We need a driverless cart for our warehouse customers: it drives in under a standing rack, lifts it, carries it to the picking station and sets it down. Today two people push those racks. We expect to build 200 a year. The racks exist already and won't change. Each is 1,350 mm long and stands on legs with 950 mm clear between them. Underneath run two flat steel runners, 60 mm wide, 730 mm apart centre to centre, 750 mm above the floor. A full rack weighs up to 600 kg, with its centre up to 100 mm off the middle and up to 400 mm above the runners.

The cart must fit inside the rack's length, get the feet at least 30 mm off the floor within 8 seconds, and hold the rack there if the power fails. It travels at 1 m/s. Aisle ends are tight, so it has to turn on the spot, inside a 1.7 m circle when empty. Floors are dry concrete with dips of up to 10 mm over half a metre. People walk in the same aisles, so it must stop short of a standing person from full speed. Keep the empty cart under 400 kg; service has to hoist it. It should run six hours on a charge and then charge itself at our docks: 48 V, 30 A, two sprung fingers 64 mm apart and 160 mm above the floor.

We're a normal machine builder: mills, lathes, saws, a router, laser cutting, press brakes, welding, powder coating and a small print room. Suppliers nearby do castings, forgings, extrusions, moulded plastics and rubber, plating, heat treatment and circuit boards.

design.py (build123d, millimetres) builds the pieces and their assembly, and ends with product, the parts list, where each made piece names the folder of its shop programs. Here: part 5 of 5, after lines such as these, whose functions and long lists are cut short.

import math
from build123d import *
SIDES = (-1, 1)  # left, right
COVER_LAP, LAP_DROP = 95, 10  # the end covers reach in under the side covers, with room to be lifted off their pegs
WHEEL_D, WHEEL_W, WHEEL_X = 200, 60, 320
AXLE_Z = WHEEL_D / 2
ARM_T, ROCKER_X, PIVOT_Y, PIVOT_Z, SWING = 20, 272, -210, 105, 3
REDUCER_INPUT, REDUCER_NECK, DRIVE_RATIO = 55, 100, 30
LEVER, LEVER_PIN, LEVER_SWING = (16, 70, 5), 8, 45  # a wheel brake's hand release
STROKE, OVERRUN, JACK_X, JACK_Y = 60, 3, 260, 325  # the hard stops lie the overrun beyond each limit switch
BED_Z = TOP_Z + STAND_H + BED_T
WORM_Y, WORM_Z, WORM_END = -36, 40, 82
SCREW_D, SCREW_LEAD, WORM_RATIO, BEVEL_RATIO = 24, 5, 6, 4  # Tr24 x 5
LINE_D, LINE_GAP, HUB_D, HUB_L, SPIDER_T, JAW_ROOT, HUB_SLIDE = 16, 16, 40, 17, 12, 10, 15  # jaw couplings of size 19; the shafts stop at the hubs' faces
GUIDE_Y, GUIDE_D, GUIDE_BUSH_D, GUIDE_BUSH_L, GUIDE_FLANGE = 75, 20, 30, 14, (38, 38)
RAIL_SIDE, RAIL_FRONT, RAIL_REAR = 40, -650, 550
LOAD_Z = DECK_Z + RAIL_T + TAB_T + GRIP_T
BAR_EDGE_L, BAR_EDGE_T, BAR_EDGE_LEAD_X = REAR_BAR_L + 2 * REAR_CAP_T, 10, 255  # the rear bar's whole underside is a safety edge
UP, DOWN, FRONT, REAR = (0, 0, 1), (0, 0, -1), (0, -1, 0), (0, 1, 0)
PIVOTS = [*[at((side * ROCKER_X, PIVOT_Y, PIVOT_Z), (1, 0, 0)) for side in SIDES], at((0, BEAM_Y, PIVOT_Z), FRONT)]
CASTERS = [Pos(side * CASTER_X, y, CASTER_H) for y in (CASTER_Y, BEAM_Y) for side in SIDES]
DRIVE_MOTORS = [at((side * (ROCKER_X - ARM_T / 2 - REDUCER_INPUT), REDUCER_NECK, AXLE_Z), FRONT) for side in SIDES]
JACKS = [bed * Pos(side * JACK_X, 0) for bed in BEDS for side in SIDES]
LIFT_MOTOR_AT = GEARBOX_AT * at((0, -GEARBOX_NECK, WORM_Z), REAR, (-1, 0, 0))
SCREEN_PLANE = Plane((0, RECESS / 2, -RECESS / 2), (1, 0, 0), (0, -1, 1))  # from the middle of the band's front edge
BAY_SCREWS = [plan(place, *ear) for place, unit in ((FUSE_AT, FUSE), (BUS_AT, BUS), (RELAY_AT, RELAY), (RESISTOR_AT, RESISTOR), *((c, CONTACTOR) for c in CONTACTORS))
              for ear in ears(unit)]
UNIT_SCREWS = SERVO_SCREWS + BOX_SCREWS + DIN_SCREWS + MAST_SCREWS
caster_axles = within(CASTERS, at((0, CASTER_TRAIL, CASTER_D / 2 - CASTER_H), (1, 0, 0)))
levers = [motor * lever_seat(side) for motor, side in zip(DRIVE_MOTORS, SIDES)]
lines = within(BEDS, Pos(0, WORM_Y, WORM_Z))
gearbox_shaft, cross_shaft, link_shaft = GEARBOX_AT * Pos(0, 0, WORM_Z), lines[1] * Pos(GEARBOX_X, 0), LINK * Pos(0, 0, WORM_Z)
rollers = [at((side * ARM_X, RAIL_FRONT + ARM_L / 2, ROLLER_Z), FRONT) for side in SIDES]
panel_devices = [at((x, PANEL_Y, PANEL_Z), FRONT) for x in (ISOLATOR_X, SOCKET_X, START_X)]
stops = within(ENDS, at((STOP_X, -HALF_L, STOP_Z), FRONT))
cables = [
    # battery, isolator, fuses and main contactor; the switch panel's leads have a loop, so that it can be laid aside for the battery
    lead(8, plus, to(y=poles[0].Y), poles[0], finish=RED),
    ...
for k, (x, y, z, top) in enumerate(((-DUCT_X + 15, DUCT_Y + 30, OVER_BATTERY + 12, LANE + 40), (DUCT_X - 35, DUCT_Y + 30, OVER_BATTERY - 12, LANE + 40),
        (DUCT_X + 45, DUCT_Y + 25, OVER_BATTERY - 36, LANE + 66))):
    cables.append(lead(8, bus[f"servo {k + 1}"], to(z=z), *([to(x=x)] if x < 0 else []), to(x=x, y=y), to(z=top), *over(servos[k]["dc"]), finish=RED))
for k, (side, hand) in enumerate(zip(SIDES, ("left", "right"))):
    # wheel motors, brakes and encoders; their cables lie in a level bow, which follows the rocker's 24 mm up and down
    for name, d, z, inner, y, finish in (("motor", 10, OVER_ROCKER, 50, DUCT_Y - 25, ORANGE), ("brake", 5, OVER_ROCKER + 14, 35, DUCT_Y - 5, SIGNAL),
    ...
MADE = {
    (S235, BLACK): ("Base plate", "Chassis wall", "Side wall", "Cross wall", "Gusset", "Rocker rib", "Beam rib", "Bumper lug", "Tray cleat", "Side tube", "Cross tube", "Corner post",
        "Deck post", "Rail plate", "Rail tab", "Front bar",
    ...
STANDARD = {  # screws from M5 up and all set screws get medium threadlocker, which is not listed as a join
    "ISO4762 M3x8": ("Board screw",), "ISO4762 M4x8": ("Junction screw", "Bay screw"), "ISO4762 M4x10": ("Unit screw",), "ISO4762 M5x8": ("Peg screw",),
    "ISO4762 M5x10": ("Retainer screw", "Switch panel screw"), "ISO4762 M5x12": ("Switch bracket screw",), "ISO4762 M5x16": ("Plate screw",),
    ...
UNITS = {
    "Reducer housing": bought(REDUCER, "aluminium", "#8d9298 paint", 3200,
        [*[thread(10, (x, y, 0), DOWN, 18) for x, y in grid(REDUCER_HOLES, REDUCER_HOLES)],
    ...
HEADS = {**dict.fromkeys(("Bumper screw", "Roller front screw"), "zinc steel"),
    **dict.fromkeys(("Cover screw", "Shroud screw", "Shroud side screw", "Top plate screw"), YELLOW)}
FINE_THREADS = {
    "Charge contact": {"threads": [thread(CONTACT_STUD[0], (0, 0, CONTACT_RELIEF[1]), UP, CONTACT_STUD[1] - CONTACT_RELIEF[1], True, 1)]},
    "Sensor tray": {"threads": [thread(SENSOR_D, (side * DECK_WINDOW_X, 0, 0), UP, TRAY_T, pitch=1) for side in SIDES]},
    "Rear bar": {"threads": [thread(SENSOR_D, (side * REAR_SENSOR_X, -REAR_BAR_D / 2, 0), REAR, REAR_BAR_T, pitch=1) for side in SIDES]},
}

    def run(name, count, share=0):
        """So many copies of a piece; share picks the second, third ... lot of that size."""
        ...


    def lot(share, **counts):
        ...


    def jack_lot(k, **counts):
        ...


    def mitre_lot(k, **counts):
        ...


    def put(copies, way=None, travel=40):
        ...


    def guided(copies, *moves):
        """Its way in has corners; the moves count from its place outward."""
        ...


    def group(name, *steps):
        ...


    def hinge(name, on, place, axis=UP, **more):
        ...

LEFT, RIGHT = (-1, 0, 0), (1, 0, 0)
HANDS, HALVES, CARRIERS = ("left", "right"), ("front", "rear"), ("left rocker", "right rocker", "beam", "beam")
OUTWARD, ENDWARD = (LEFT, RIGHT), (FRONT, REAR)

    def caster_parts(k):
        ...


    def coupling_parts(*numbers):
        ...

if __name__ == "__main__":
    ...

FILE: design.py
    bodies = {
        "chassis": [],
        **{f"{hand} rocker": lot(k, Rocker=1, Pivot_boss=1, Pivot_bush=2, Reducer_housing=1, Reducer_bearing=2, Reducer_seal=1, Reducer_dowel=1, Reducer_screw=4,
            Drive_stator=1, Drive_brake=1, Drive_encoder=1, Drive_bearing=2, Drive_motor_screw=4, Release_switch=1, Release_switch_nut=1, Wheel_guard=1, Guard_screw=2)
            + caster_parts(k) for k, hand in enumerate(HANDS)},
        **{f"{hand} wheel": lot(k, Reducer_output=1, Wheel_hub=1, Wheel_tyre=1, Wheel_screw=6) for k, hand in enumerate(HANDS)},
        **{f"{hand} rotor": lot(k, Drive_rotor=1, Reducer_input=1, Hub_set_screw=1) for k, hand in enumerate(HANDS)},
        "beam": ["Caster beam-1", *lot(2, Pivot_boss=1, Pivot_bush=2), *caster_parts(2), *caster_parts(3)],
        **{f"swivel {k}": [f"Caster fork-{k}"] for k in range(1, 5)},
        **{f"caster {k}": [f"Caster wheel-{k}"] for k in range(1, 9)},
        **{f"{hand} release": [f"Release lever-{k + 1}"] for k, hand in enumerate(HANDS)},
        **{f"jack nut {k + 1}": jack_lot(k, Jack_wheel=1) for k in range(4)},
        "front line": ["Gearbox output-1", *lot(0, Mitre_output=1, Jack_worm=1, Jack_worm_B=1), *coupling_parts(0, 1, 2)],
        "rear line": [*lot(0, Cross_shaft=1, Key=2, Mitre_output_B=1), *lot(1, Jack_worm=1, Jack_worm_B=1), *coupling_parts(3, 4, 5)],
        "link": [*lot(0, Link_shaft=1, Mitre_input=1, Mitre_input_B=1), *run("Key", 2, 1), *coupling_parts(6, 7)],
        "lift rotor": ["Lift rotor-1", "Gearbox input-1", "Hub set screw-3"],
        "deck": lot(0, Jack_spindle=2, Jack_spindle_B=2, Jack_plate=4, Spindle_screw=8, Guide_shaft=8, Guide_screw=8, Stop_sleeve=6, Sleeve_set_screw=6, Stop_disc=8, Disc_screw=8,
            Switch_flag=2, Flag_set_screw=2, Side_tube=2, Cross_tube=2, Corner_post=4, Deck_post=8, Tray_cleat=2, Rivet_nut=6,
            Ball_washer=8, Wide_ball_seat=4, Ball_seat=4, Frame_nut=4, Tab_pad=6, Deck_bearer=2,
            Sensor_tray=1, Tray_nut=2, Tray_screw=4, Trolley_sensor=2, Trolley_sensor_nut=2, Junction_box=1, Junction_screw=2,
            Rail_bar=2, Rail_screw=8, Rail_plate=2, Rail_tab=6, Tab_screw=12, Shroud=2, Shroud_screw=8, Shroud_side_screw=6, Shroud_strip=2, Deck=1, Deck_screw=8,
            Roller_arm=2, Roller_spindle=2, Roller_front_screw=2, Roller_rear_screw=2, Front_bar=1, Bar_cap=2, Bar_screw=4,
            Rear_bar=1, Bar_safety_edge=1, Rear_bracket=2, Tube_plug=2, Rack_sensor=2, Rack_sensor_nut=2, Cable_liner=2, Bracket_washer=8, Bracket_screw=8),
        "isolator": ["Isolator spindle-1", "Isolator knob-1", "Knob screw-1"],
        **{f"{half} stop": [f"Stop head-{k + 1}"] for k, half in enumerate(HALVES)},
        **{f"{hand} roller": [f"Roller shell-{k + 1}"] for k, hand in enumerate(HANDS)},
    }

    def joined(how, firsts, seconds):
        """Joins each of firsts to its share of seconds."""
        return [[first, seconds[k * len(seconds) // len(firsts)], how] for k, first in enumerate(firsts)]

    ARMS, NECKS = ["Rocker-1", "Rocker-2", "Caster beam-1"], run("Neck end", 2) + run("Neck side", 2)
    joins = [  # seams are MIG welded, studs by capacitor discharge; each weldment is drilled and coated before anything else goes onto it
        ["Screen recess-1", "Waist front-1", "weld"], *joined("weld", run("Screen stud", 4), ["Screen recess-1"]),
        *joined("weld", lot(0, Chassis_wall=4, Cross_wall=1, Gusset=2, Rocker_rib=4, Beam_rib=4, Side_wall=2, Bumper_lug=4), ["Base plate-1"]),
        *joined("weld", run("Rocker rib", 4), run("Side wall", 2)), *joined("weld", run("Rocker rib", 4), run("Chassis wall", 2)),
        *joined("weld", run("Beam rib", 4), ["Cross wall-1"]), *joined("weld", run("Beam rib", 4), ["Chassis wall-4"]),
        *joined("weld", run("Lifting nut", 4), run("Side wall", 2)),
        *joined("weld", run("Gusset", 2), run("Side wall", 2)), *joined("weld", run("Side wall", 2), ["Cross wall-1"]),
        *joined("weld", run("Tray cleat", 2), run("Side tube", 2)), *joined("weld", run("Caster pad", 4), ARMS + ARMS[2:]),
        *joined("weld", run("Cross tube", 2), ["Side tube-1"]), *joined("weld", run("Cross tube", 2), ["Side tube-2"]),
        *joined("weld", run("Corner post", 4), run("Side tube", 2)),
        *joined("weld", run("Deck post", 8), run("Cross tube", 2) * 4), *joined("weld", run("Bar cap", 2), ["Front bar-1"]),
        *joined("weld", run("Rear bracket", 2), ["Rear bar-1"]),
        *joined("press", run("Pivot boss", 3), ARMS), *joined("press", run("Pivot bush", 6), run("Pivot boss", 3)),
        *joined("press", run("Guide bush", 8), run("Lift bed", 2)),
        *joined("press", run("Seat dowel", 6), run("Pivot seat", 3)), *joined("press", run("Stand dowel", 4), ["Top plate-1"]),
        *joined("press", run("Bed dowel", 4), run("Jack stand", 4)), *joined("press", run("Reducer dowel", 2), run("Rocker", 2)),
        *joined("press", run("Tube plug", 2), ["Rear bar-1"]), *joined("press", run("Cable liner", 2), run("Rear bracket", 2)),
        *joined("press", run("Grommet", 2), ["Waist floor-1"]), ["Battery plug-1", "Battery-1", "press"], ["Hole plug-1", "Lift bed-2", "press"],
        # self-clinching nuts, studs and standoffs hold by sheet that flows into their undercut, not by a fit
        *joined("press", run("Neck nut", 8), NECKS), *joined("press", run("Tray nut", 2), ["Sensor tray-1"]),
        *joined("press", run("Lamp nut", 4), ["Waist floor-1"]), *joined("press", run("Unit nut", len(UNIT_SCREWS)) + run("Board standoff", 6), ["Electrical plate-1"]),
        *joined("press", run("Waist stud", 12), ["Waist front-1", "Waist rear-1"]),
        *joined("crimp", run("Rivet nut", 6), run("Side tube", 2)),  # they are set by pulling, and clamp the wall between head and bulge
        *joined("tie", run("Cable tie", 3), ["Cable mast-1"]),
        *joined("snap", ["Safety controller-1", "Network switch-1"], ["DIN rail-1"]), ["Battery gauge-1", "Waist front-1", "snap"],
        *joined("glue", run("Safety edge", 2), run("Bumper carrier", 2)), *joined("glue", run("Front strip", 4), run("End cover", 2)),
        *joined("glue", run("Shroud strip", 2), run("Shroud", 2)), *joined("glue", run("Tab pad", 6), run("Rail tab", 6)), *joined("glue", run("Deck bearer", 2), ["Deck-1"]),
        *joined("glue", run("Short strip", 2), run("Side cover", 2)), *joined("glue", run("Long strip", 2), run("Side cover", 2)),
        ["Bar safety edge-1", "Rear bar-1", "glue"],
    ]

    def caster_steps(k):
        return [put(lot(k, Caster_plate=1, Caster_fork=1, Caster_wheel=2), DOWN), put(run("Caster screw", 4, k), DOWN)]

    def bush_steps(k, way):
        return [put(f"Pivot boss-{k + 1}", way, 60), put(f"Pivot bush-{2 * k + 1}", way), put(f"Pivot bush-{2 * k + 2}", -Vector(way))]

    def seat_steps(k, way):
        return [group(f"seat {k + 1}", put(f"Pivot seat-{k + 1}"), put(run("Seat dowel", 2, k), DOWN)), put(f"@seat {k + 1}", DOWN, 100),
            put(f"Pivot pin-{k + 1}", way, 110), put(f"Keeper plate-{k + 1}", DOWN, 20), put(run("Keeper screw", 2, k), way, 20)]

    def rocker_group(k):
        out, inward = OUTWARD[k], OUTWARD[1 - k]
        return group(f"{HANDS[k]} rocker", put(ARMS[k]), put(f"Caster pad-{k + 1}", DOWN), *bush_steps(k, RIGHT), put(f"Reducer dowel-{k + 1}", inward),
                     put(lot(k, Reducer_housing=1, Reducer_output=1, Reducer_bearing=2, Reducer_seal=1, Reducer_input=1), inward, 60),
                     put(run("Reducer screw", 4, k), out),
                     put(lot(k, Drive_stator=1, Drive_rotor=1, Drive_brake=1, Release_lever=1, Drive_encoder=1, Drive_bearing=2), REAR, 50),
                     put(run("Drive motor screw", 4, k), REAR, 25), put(f"Release switch-{k + 1}", FRONT, 25), put(f"Release switch nut-{k + 1}", FRONT, 25),
                     put(f"Hub set screw-{k + 1}", UP), put(lot(k, Wheel_hub=1, Wheel_tyre=1), out), put(run("Wheel screw", 6, k), out),
                     put(f"Wheel guard-{k + 1}", UP), put(run("Guard screw", 2, k), UP), *caster_steps(k), *seat_steps(k, out))

    def bay_steps(k):
        """What stands under a side wall's flange comes down beside it."""
        beside, name = Vector(OUTWARD[1 - k]) * 50, f"{HANDS[k]} stop bar"
        return [group(name, put(f"Stop bar-{k + 1}"), put(f"Buffer-{k + 5}", DOWN, 15)), guided(f"@{name}", (0, 0, 60), beside, (0, 0, 180)),
                guided(run("Stop bar screw", 2, k), (0, 30, 0), beside, (0, 0, 200)),
                guided([("Fuse box-1", "Bus block-1")[k], f"Contactor-{2 - k}", ("Precharge relay-1", "Precharge resistor-1")[k]], (0, 0, 160), beside, (0, 0, 160))]

    def between_hubs(name, steps, ends, slid):
        """Lowers a unit or shaft into its line. ends lists the hubs that it brings, and slid the hubs that are pushed back for it, each with the way it looks."""
        spiders = [put(f"Coupling spider-{(hub + 1) // 2}", way, 20) for hub, way in ends if any((hub + 1) // 2 == (other + 1) // 2 for other, _ in slid)]
        aside = {"aside": {f"Coupling hub-{hub}": list(Vector(way) * -HUB_SLIDE) for hub, way in slid}} if slid else {}
        return [group(name, *steps, *[put(f"Coupling hub-{hub}", way, 25) for hub, way in ends], *spiders), {**put(f"@{name}", UP, 100), **aside}]

    def line_steps(k):
        """A bed's two jacks and what stands between them, one by one, each on its own pilot."""
        (back, on), h = (OUTWARD[1 - k], OUTWARD[k]), 6 * k
        jacks = [[put(jack_lot(2 * k + j, Jack_housing=1, Jack_worm=1, Worm_bearing=2, Worm_seal=2, Jack_wheel=1, Thrust_bearing=2, Jack_spindle=1))] for j in (0, 1)]
        mitre = [put(mitre_lot(k, Mitre_housing=1, Mitre_output=1, Mitre_input=1, Mitre_bearing=4)), put(f"Coupling hub-{13 + 3 * k}", ENDWARD[1 - k], 25)]
        gearbox, shaft = [put(lot(0, Gearbox_housing=1, Gearbox_output=1, Gearbox_bearing=2, Gearbox_input=1))], [put("Cross shaft-1"), put(run("Key", 2), UP, 10)]
        return [*between_hubs(f"jack {2 * k + 1}", jacks[0], [(h + 1, on)], []), *between_hubs(f"jack {2 * k + 2}", jacks[1], [(h + 6, back)], []),
                *between_hubs(f"{HALVES[k]} box", (gearbox, mitre)[k], [(h + 2, back), (h + 3, on)], [(h + 1, on)]),
                *between_hubs(f"{HALVES[k]} shaft", (mitre, shaft)[k], [(h + 4, back), (h + 5, on)], [(h + 3, on), (h + 6, back)]),
                put([*run("Jack screw", 8, k), *(run("Gearbox screw", 8), run("Gearbox screw", 4, 2))[k]], UP, 85), put(run("Coupling set screw", 6, k), UP, 15)]

    def bed_group(k):
        inward, second = ENDWARD[1 - k], OUTWARD[k]
        motor = [put(lot(0, Lift_stator=1, Lift_rotor=1, Lift_brake=1, Lift_encoder=1, Lift_bearing=2), REAR), put(run("Lift motor screw", 4), REAR, 25),
            put("Hub set screw-3", UP)]
        hoods = (run("Shaft hood", 3), ["Shaft hood-4", "Long hood-1"])[k]
        inner_screw, *outer_screws = run("Sleeve set screw", 3, k)
        return group(f"{HALVES[k]} lift", put(f"Lift bed-{k + 1}"), put(run("Guide bush", 4, k) + run("Hole plug", k), UP, 60), *line_steps(k), *(motor, [])[k],
                     put(hoods, UP, 90), put(run("Hood screw", 10)[6 * k:6 * k + 6], UP, 15),
                     put(run("Guide shaft", 4, k), UP, 150), put(run("Stop disc", 4, k), DOWN, 25), put(run("Disc screw", 4, k), DOWN, 25),
                     put(lot(k, Stop_sleeve=3, Switch_flag=1), UP, 120), put(outer_screws, ENDWARD[k], 15), put([inner_screw, f"Flag set screw-{k + 1}"], inward, 15),
                     put(f"Switch bracket-{k + 1}", UP), put(run("Switch bracket screw", 2, k), UP, 15), put(run("Jack plate", 2, k), UP),
                     put(lot(k, Spindle_screw=4, Guide_screw=4), UP),
                     put(run("Limit switch", 2, k), second), put(run("Limit switch nut", 2, k), second))

    def band_steps(k):
        return [put(run("Waist stud", 6, k), UP, 15), put(run("Waist spacer", 6, k), DOWN, 15), put(lot(k, Stop_button=1, Stop_head=1), ENDWARD[k]),
            put(f"Panel nut-{k + 1}", ENDWARD[1 - k])]

    def cover_steps(k):
        out = ENDWARD[k]
        return [guided(f"End cover-{k + 1}", (0, 0, LAP_DROP - 3), Vector(out) * 120),
                group(f"{HALVES[k]} bumper", put(f"Bumper carrier-{k + 1}"), put(f"Safety edge-{k + 1}", out, 70)), put(f"@{HALVES[k]} bumper", out, 70),
                put(run("Bumper screw", 2, k), out), put(run("Front strip", 2, k), out, 70)]

    def arm_group(k):
        return group(f"{HANDS[k]} arm", put(f"Roller arm-{k + 1}"), put(lot(k, Roller_spindle=1, Roller_shell=1), UP), put(f"Roller front screw-{k + 1}", FRONT),
            put(f"Roller rear screw-{k + 1}", REAR))

    SLANT = tuple(-SCREEN_PLANE.z_dir)
    order = [
        put("Base plate-1"), put(lot(0, Rocker_rib=4, Beam_rib=4), UP), put(run("Chassis wall", 2), UP, 60),
        put([*run("Chassis wall", 2, 1), "Cross wall-1", *run("Gusset", 2)], UP, 60),
        *[step for k, hand in enumerate(HANDS) for step in (group(f"{hand} wall", put(f"Side wall-{k + 1}"), put(run("Lifting nut", 2, k), OUTWARD[1 - k], 20)),
            put(f"@{hand} wall", UP, 300))], put(run("Bumper lug", 4), UP), put(run("Buffer", 4), UP),
        rocker_group(0), put("@left rocker", UP, 340), rocker_group(1), put("@right rocker", UP, 340),
        group("caster beam", put("Caster beam-1"), put(run("Caster pad", 2, 1), DOWN), *bush_steps(2, FRONT), *caster_steps(2), *caster_steps(3), *seat_steps(2, FRONT)),
        put("@caster beam", UP, 340),
        put(run("Seat screw", 12), DOWN, 25),
        *bay_steps(0), *bay_steps(1), put(run("Bay screw", len(BAY_SCREWS)), UP, 15), put("Floor camera-1", DOWN, 80), put(run("Camera screw", 2), DOWN, 15),
        group("top", put("Top plate-1"), put(run("Stand dowel", 4), UP, 15)), put("@top", UP), put(lot(0, Top_plate_screw=18, Peg_collar=4), UP, 15),
        put(run("Peg screw", 4), UP, 15), put(run("Jack stand", 4), UP), put(run("Stand screw", 8), UP, 135), put(run("Bed dowel", 4), UP, 20),
        *[step for k, name in enumerate(NECKS) for step in (group(f"neck {k + 1}", put(name), put(run("Neck nut", 2, k), DOWN, 10)), put(f"@neck {k + 1}", UP, 130))],
        put(run("Neck screw", 8), UP, 15),
        group("electrics", put("Electrical plate-1"), put(lot(0, Board_standoff=6, Unit_nut=len(UNIT_SCREWS)), DOWN, 15),
            {"put": run("Edge trim", 2), "in_place": "wound"},  # cut from the roll and pushed on round the edge
            put(lot(0, Thermal_pad=3, Controller=1, Converter=1, Safety_converter=1, Brake_chopper=1, DIN_rail=1, IO_board=1, Cable_mast=1), UP),
            put(run("Servo drive", 3), UP), put(lot(0, Unit_screw=len(UNIT_SCREWS), Board_screw=6), UP, 15), put("Safety controller-1", UP), put("Network switch-1", UP),
            {"put": run("Cable tie", 3), "in_place": "tied"}),
        put(run("Plate spacer", 4), UP), put("@electrics", UP, 130), put(run("Plate screw", 4), UP, 25),
        group("waist", put("Waist floor-1"), put(lot(0, Lamp_nut=4, Grommet=2), UP, 10), put(run("Scanner", 2), UP, 60),
            put(lot(0, Side_lamp=2, Antenna=1, Sounder=1), DOWN),
            put(lot(0, Scanner_screw=8, Lamp_screw=4), DOWN, 15), put(["Antenna nut-1", "Panel nut-3"], UP),
            group("front band", put("Waist front-1"), put("Screen recess-1", SLANT, 70), put(run("Screen stud", 4), SLANT, 15), *band_steps(0),
                put("Battery gauge-1", FRONT, 20), put("Screen-1", SLANT, 15), put(run("Screen nut", 4), SLANT, 15)),
            put("@front band", UP, 100),
            group("rear band", put("Waist rear-1"), *band_steps(1), put(["Brake release-1", "Charging socket-1"], REAR), put(["Panel nut-7", "Panel nut-8"], FRONT)),
            put("@rear band", UP, 100), put(run("Spacer screw", 12), DOWN, 15)),
        put("@waist", UP, 130), put(run("Floor screw", 8), UP, 15),
        bed_group(0), put("@front lift", UP, 140), bed_group(1), put("@rear lift", UP, 140), put(run("Bed screw", 8), UP),
        guided("Link floor-1", (-90, 0, 0), (0, 0, 250)),
        *between_hubs("link", [put("Link shaft-1"), put(run("Key", 2, 1), UP, 10)], [(14, FRONT), (15, REAR)], [(13, REAR), (16, FRONT)]),
        put(run("Coupling set screw", 4, 3), UP, 15), put("Link hood-1", UP, 90), put(run("Hood screw", 2, 5), UP, 15),
        put(run("Ball washer", 8)[::2], UP), put(run("Wide ball seat", 4), UP),
        group("upper module", put("Side tube-1"), put(run("Cross tube", 2), LEFT), put("Side tube-2", LEFT), put(["Corner post-1", "Corner post-4"], FRONT),
            put(["Corner post-2", "Corner post-3"], REAR), put(run("Deck post", 8), UP), put(run("Tray cleat", 2), DOWN),
            *[put(run("Rivet nut", 3, k), OUTWARD[1 - k], 15) for k in (0, 1)],
            group("tray", put("Sensor tray-1"), put(run("Tray nut", 2), UP, 10), put(lot(0, Trolley_sensor=2, Junction_box=1), DOWN),
                put(run("Trolley sensor nut", 2), UP),
                put(run("Junction screw", 2), DOWN, 15)), put("@tray", UP, 130), put(run("Tray screw", 4), UP, 15),
            put(run("Rail bar", 2), UP), put(run("Rail screw", 8), DOWN, 60), put("Shroud-1", FRONT, 1100), put("Shroud-2", REAR, 1100),
            *[put(run("Shroud screw", 4, k), ENDWARD[k], 15) for k in (0, 1)],
            *[put([*run("Shroud side screw", 3, k), f"Shroud strip-{k + 1}"], OUTWARD[1 - k], 15) for k in (0, 1)],
            put(run("Rail plate", 2), UP), put(run("Rail tab", 6), UP), put(run("Tab screw", 12), UP), put(run("Tab pad", 6), UP),
            group("front guard", put("Front bar-1"), put("Bar cap-1", LEFT), put("Bar cap-2", RIGHT), arm_group(0), put("@left arm", LEFT), arm_group(1),
                put("@right arm", RIGHT),
                put(run("Bar screw", 2), LEFT, 50), put(run("Bar screw", 2, 1), RIGHT, 50)), put("@front guard", FRONT, 230), put(run("Bracket washer", 4), REAR, 10),
            put(run("Bracket screw", 4), REAR),
            group("rear guard", put("Rear bar-1"), put(run("Rear bracket", 2), FRONT), put(lot(0, Rack_sensor=2, Cable_liner=2), FRONT),
                put(run("Rack sensor nut", 2), FRONT), put("Bar safety edge-1", DOWN), put("Tube plug-1", LEFT), put("Tube plug-2", RIGHT)),
            put("@rear guard", REAR, 130), put(run("Bracket washer", 4, 1), FRONT, 10), put(run("Bracket screw", 4, 1), FRONT)),
        put("@upper module", UP, 260), put(run("Ball seat", 4), UP, 60), put(run("Ball washer", 8)[1::2], UP, 60), put(run("Frame nut", 4), UP, 60),
        group("lid", put("Deck-1"), put(run("Deck bearer", 2), DOWN)), put("@lid", UP, 60), put(run("Deck screw", 8), UP, 15),
        put("Battery-1", FRONT, 400), put("Battery retainer-1", FRONT, 100), put(run("Retainer screw", 3), UP, 15), put(run("Battery screw", 2), FRONT, 15),
        group("front panel", put("Switch panel-1"), put(["Isolator-1", "Isolator spindle-1"], REAR), put(["Service socket-1", "Start button-1"], FRONT),
            put(["Panel nut-4", "Panel nut-5"], REAR), put("Panel nut-6", FRONT), put("Isolator knob-1", FRONT), put("Knob screw-1", UP)),
        put("@front panel", FRONT, 70), *[guided(f"Switch panel screw-{k + 1}", (0, 0, 15), (side * 40, 0, 0), (0, -60, 0)) for k, side in enumerate(SIDES)],
        put("Battery plug-1", FRONT), *cover_steps(0),
        group("rear panel", put("Charge panel-1"), put(run("Charge contact", 2), REAR), put(run("Contact nut", 2), FRONT, 15), put(run("Contact lug", 2), FRONT, 10),
            put(run("Contact screw", 2), FRONT, 20)), put("@rear panel", REAR), put(run("Charge panel screw", 4), REAR, 25), *cover_steps(1),
        *[step for k in (0, 1) for step in (put(f"Side cover-{k + 1}", OUTWARD[1 - k]), put(lot(k, Cover_screw=4, Short_strip=1, Long_strip=1), OUTWARD[1 - k], 15))],
    ]

    WHEEL_RPM, PAYLOAD = 2850 / DRIVE_RATIO, 600  # 1 m/s; kg
    product = {
        "name": "Warehouse lifting AGV",
        "yearly": 200,
        "pieces": {**{name: {"folder": name.lower().replace(" ", "_"), "material": material, "finish": finish, **FINE_THREADS.get(name, {})}
            for (material, finish), names in MADE.items() for name in names},
                   **{name: {"bought": size, **({"finish": HEADS[name]} if name in HEADS else {})} for size, names in STANDARD.items() for name in names}, **UNITS},
        "bodies": bodies,
        "joins": joins,
        "joints": [
            {"name": "lift", "type": "slide", "on": "chassis", "moves": "deck", "at": [JACK_X, JACK_Y + GUIDE_Y, BED_Z], "axis": UP,
                "range": [-OVERRUN, STROKE + OVERRUN]},  # from stop to stop; the controller works between the limit switches, 0 to STROKE
            *[hinge(name, "chassis", pivot, range=[-SWING, SWING], holds_by="load") for name, pivot in zip(CARRIERS, PIVOTS)],  # the floor sets them
            *[hinge(f"{hand} wheel", f"{hand} rocker", Pos(side * WHEEL_X, 0, AXLE_Z), RIGHT) for hand, side in zip(HANDS, SIDES)],
            *[hinge(f"{hand} rotor", f"{hand} rocker", motor) for hand, motor in zip(HANDS, DRIVE_MOTORS)],
            *[hinge(f"swivel {k + 1}", CARRIERS[k], CASTERS[k] * Pos(0, 0, -15)) for k in range(4)],
            *[hinge(f"caster {k + 1}", f"swivel {k // 2 + 1}", caster_axles[k // 2]) for k in range(8)],
            *[hinge(f"{hand} release", f"{hand} rocker", Pos(lever.position), LEFT, range=[0, LEVER_SWING], holds_by=lot(k, Release_lever=1, Drive_brake=1))
                for k, (hand, lever) in enumerate(zip(HANDS, levers))],
            *[hinge(f"jack nut {k + 1}", "chassis", JACKS[k] * Pos(0, 0, WORM_Z)) for k in range(4)],
            *[hinge(f"{half} line", "chassis", line, RIGHT) for half, line in zip(HALVES, lines)],
            hinge("link", "chassis", link_shaft, RIGHT), hinge("lift rotor", "chassis", LIFT_MOTOR_AT),
            *[hinge(f"{hand} roller", "deck", roller) for hand, roller in zip(HANDS, rollers)],
            hinge("isolator", "chassis", panel_devices[0], range=[0, 90], holds_by=["Isolator spindle-1", "Isolator-1"]),
            *[{**hinge(f"{half} stop", "chassis", stops[k], DOWN, range=[0, 4], holds_by=lot(k, Stop_head=1, Stop_button=1)), "type": "slide"}
                for k, half in enumerate(HALVES)],
        ],
        "stops": [
            {"joint": "lift", "at": -OVERRUN, "between": ["Stop sleeve-1", "Guide bush-1"]},
            {"joint": "lift", "at": STROKE + OVERRUN, "between": ["Stop disc-1", "Lift bed-1"]},
            *[{"joint": CARRIERS[k], "at": end * SWING, "between": [ARMS[k], stop]}
                for k, pair in enumerate((("Buffer-5", "Buffer-1"), ("Buffer-6", "Buffer-2"), run("Beam rib", 2, 1))) for end, stop in zip((1, -1), pair)],
        ],
        "bends": [[buffer, "Caster beam-1"] for buffer in run("Buffer", 2, 1)],
        "couples": [
            *[{"follows": f"{hand} rotor", "drive": f"{hand} wheel", "ratio": side * DRIVE_RATIO, "between": lot(k, Reducer_input=1, Reducer_output=1), "unit": True}
                for k, (hand, side) in enumerate(zip(HANDS, SIDES))],
            *[{"follows": f"jack nut {k + 1}", "drive": "lift", "ratio": -360 / SCREW_LEAD, "between": jack_lot(k, Jack_wheel=1, Jack_spindle=1), "unit": True}
                for k in range(4)],
            {"follows": "front line", "drive": "jack nut 1", "ratio": WORM_RATIO, "between": jack_lot(0, Jack_worm=1, Jack_wheel=1), "unit": True},
            {"follows": "lift rotor", "drive": "front line", "ratio": BEVEL_RATIO, "between": ["Gearbox input-1", "Gearbox output-1"], "unit": True},
            {"follows": "link", "drive": "front line", "ratio": -1, "between": ["Mitre input-1", "Mitre output-1"], "unit": True},
            {"follows": "rear line", "drive": "link", "ratio": -1, "between": mitre_lot(1, Mitre_output=1, Mitre_input=1), "unit": True},
        ],
        "drives": [
            # 2.4 N m x 30 x 0.9; the drives' current limit allows no more, which in braking makes 2.4 x 30 / 0.9
            *[{"joint": f"{hand} wheel", "by": lot(k, Drive_stator=1, Drive_rotor=1), "rated": 64, "peak": 80, "speed": 6 * WHEEL_RPM, "brake": True}
                for k, hand in enumerate(HANDS)],
            # 1.27 N m x 4 x 6 on a 5 mm lead, at a quarter's efficiency, gives 9.5 kN; the mitre boxes take a twentieth of it
            {"joint": "lift", "by": lot(0, Lift_stator=1, Lift_rotor=1), "rated": 9000, "peak": 18000, "speed": 10, "brake": True},
        ],
        "tools": [{"on": "Deck-1", "at": [0, 0, LOAD_Z], "payload_kg": PAYLOAD}],
        "rolls": {"along": FRONT, "wheels": [["left wheel", "Wheel tyre-1"], ["right wheel", "Wheel tyre-2"],
            *[[f"caster {k}", f"Caster wheel-{k}"] for k in range(1, 9)]]},
        "carries": [{"on": run("Tab pad", 6), "newtons": 9.81 * PAYLOAD}],
        "cables": cables,
        "order": order,
        "show": [{"move": {"roll": 500}, "seconds": 1.5}, {"light": True, "seconds": 0.3}, {"move": {"lift": STROKE}, "seconds": 1.5},
            {"move": {"roll": 0}, "seconds": 1.5}, {"move": {"lift": 0}, "seconds": 1.5}],
        "spec": {"size": [BAR_EDGE_L, RAIL_REAR - RAIL_FRONT, LOAD_Z], "grams": 300000, "volts": 48, "watts": 1600, "run_hours": 6},
    }
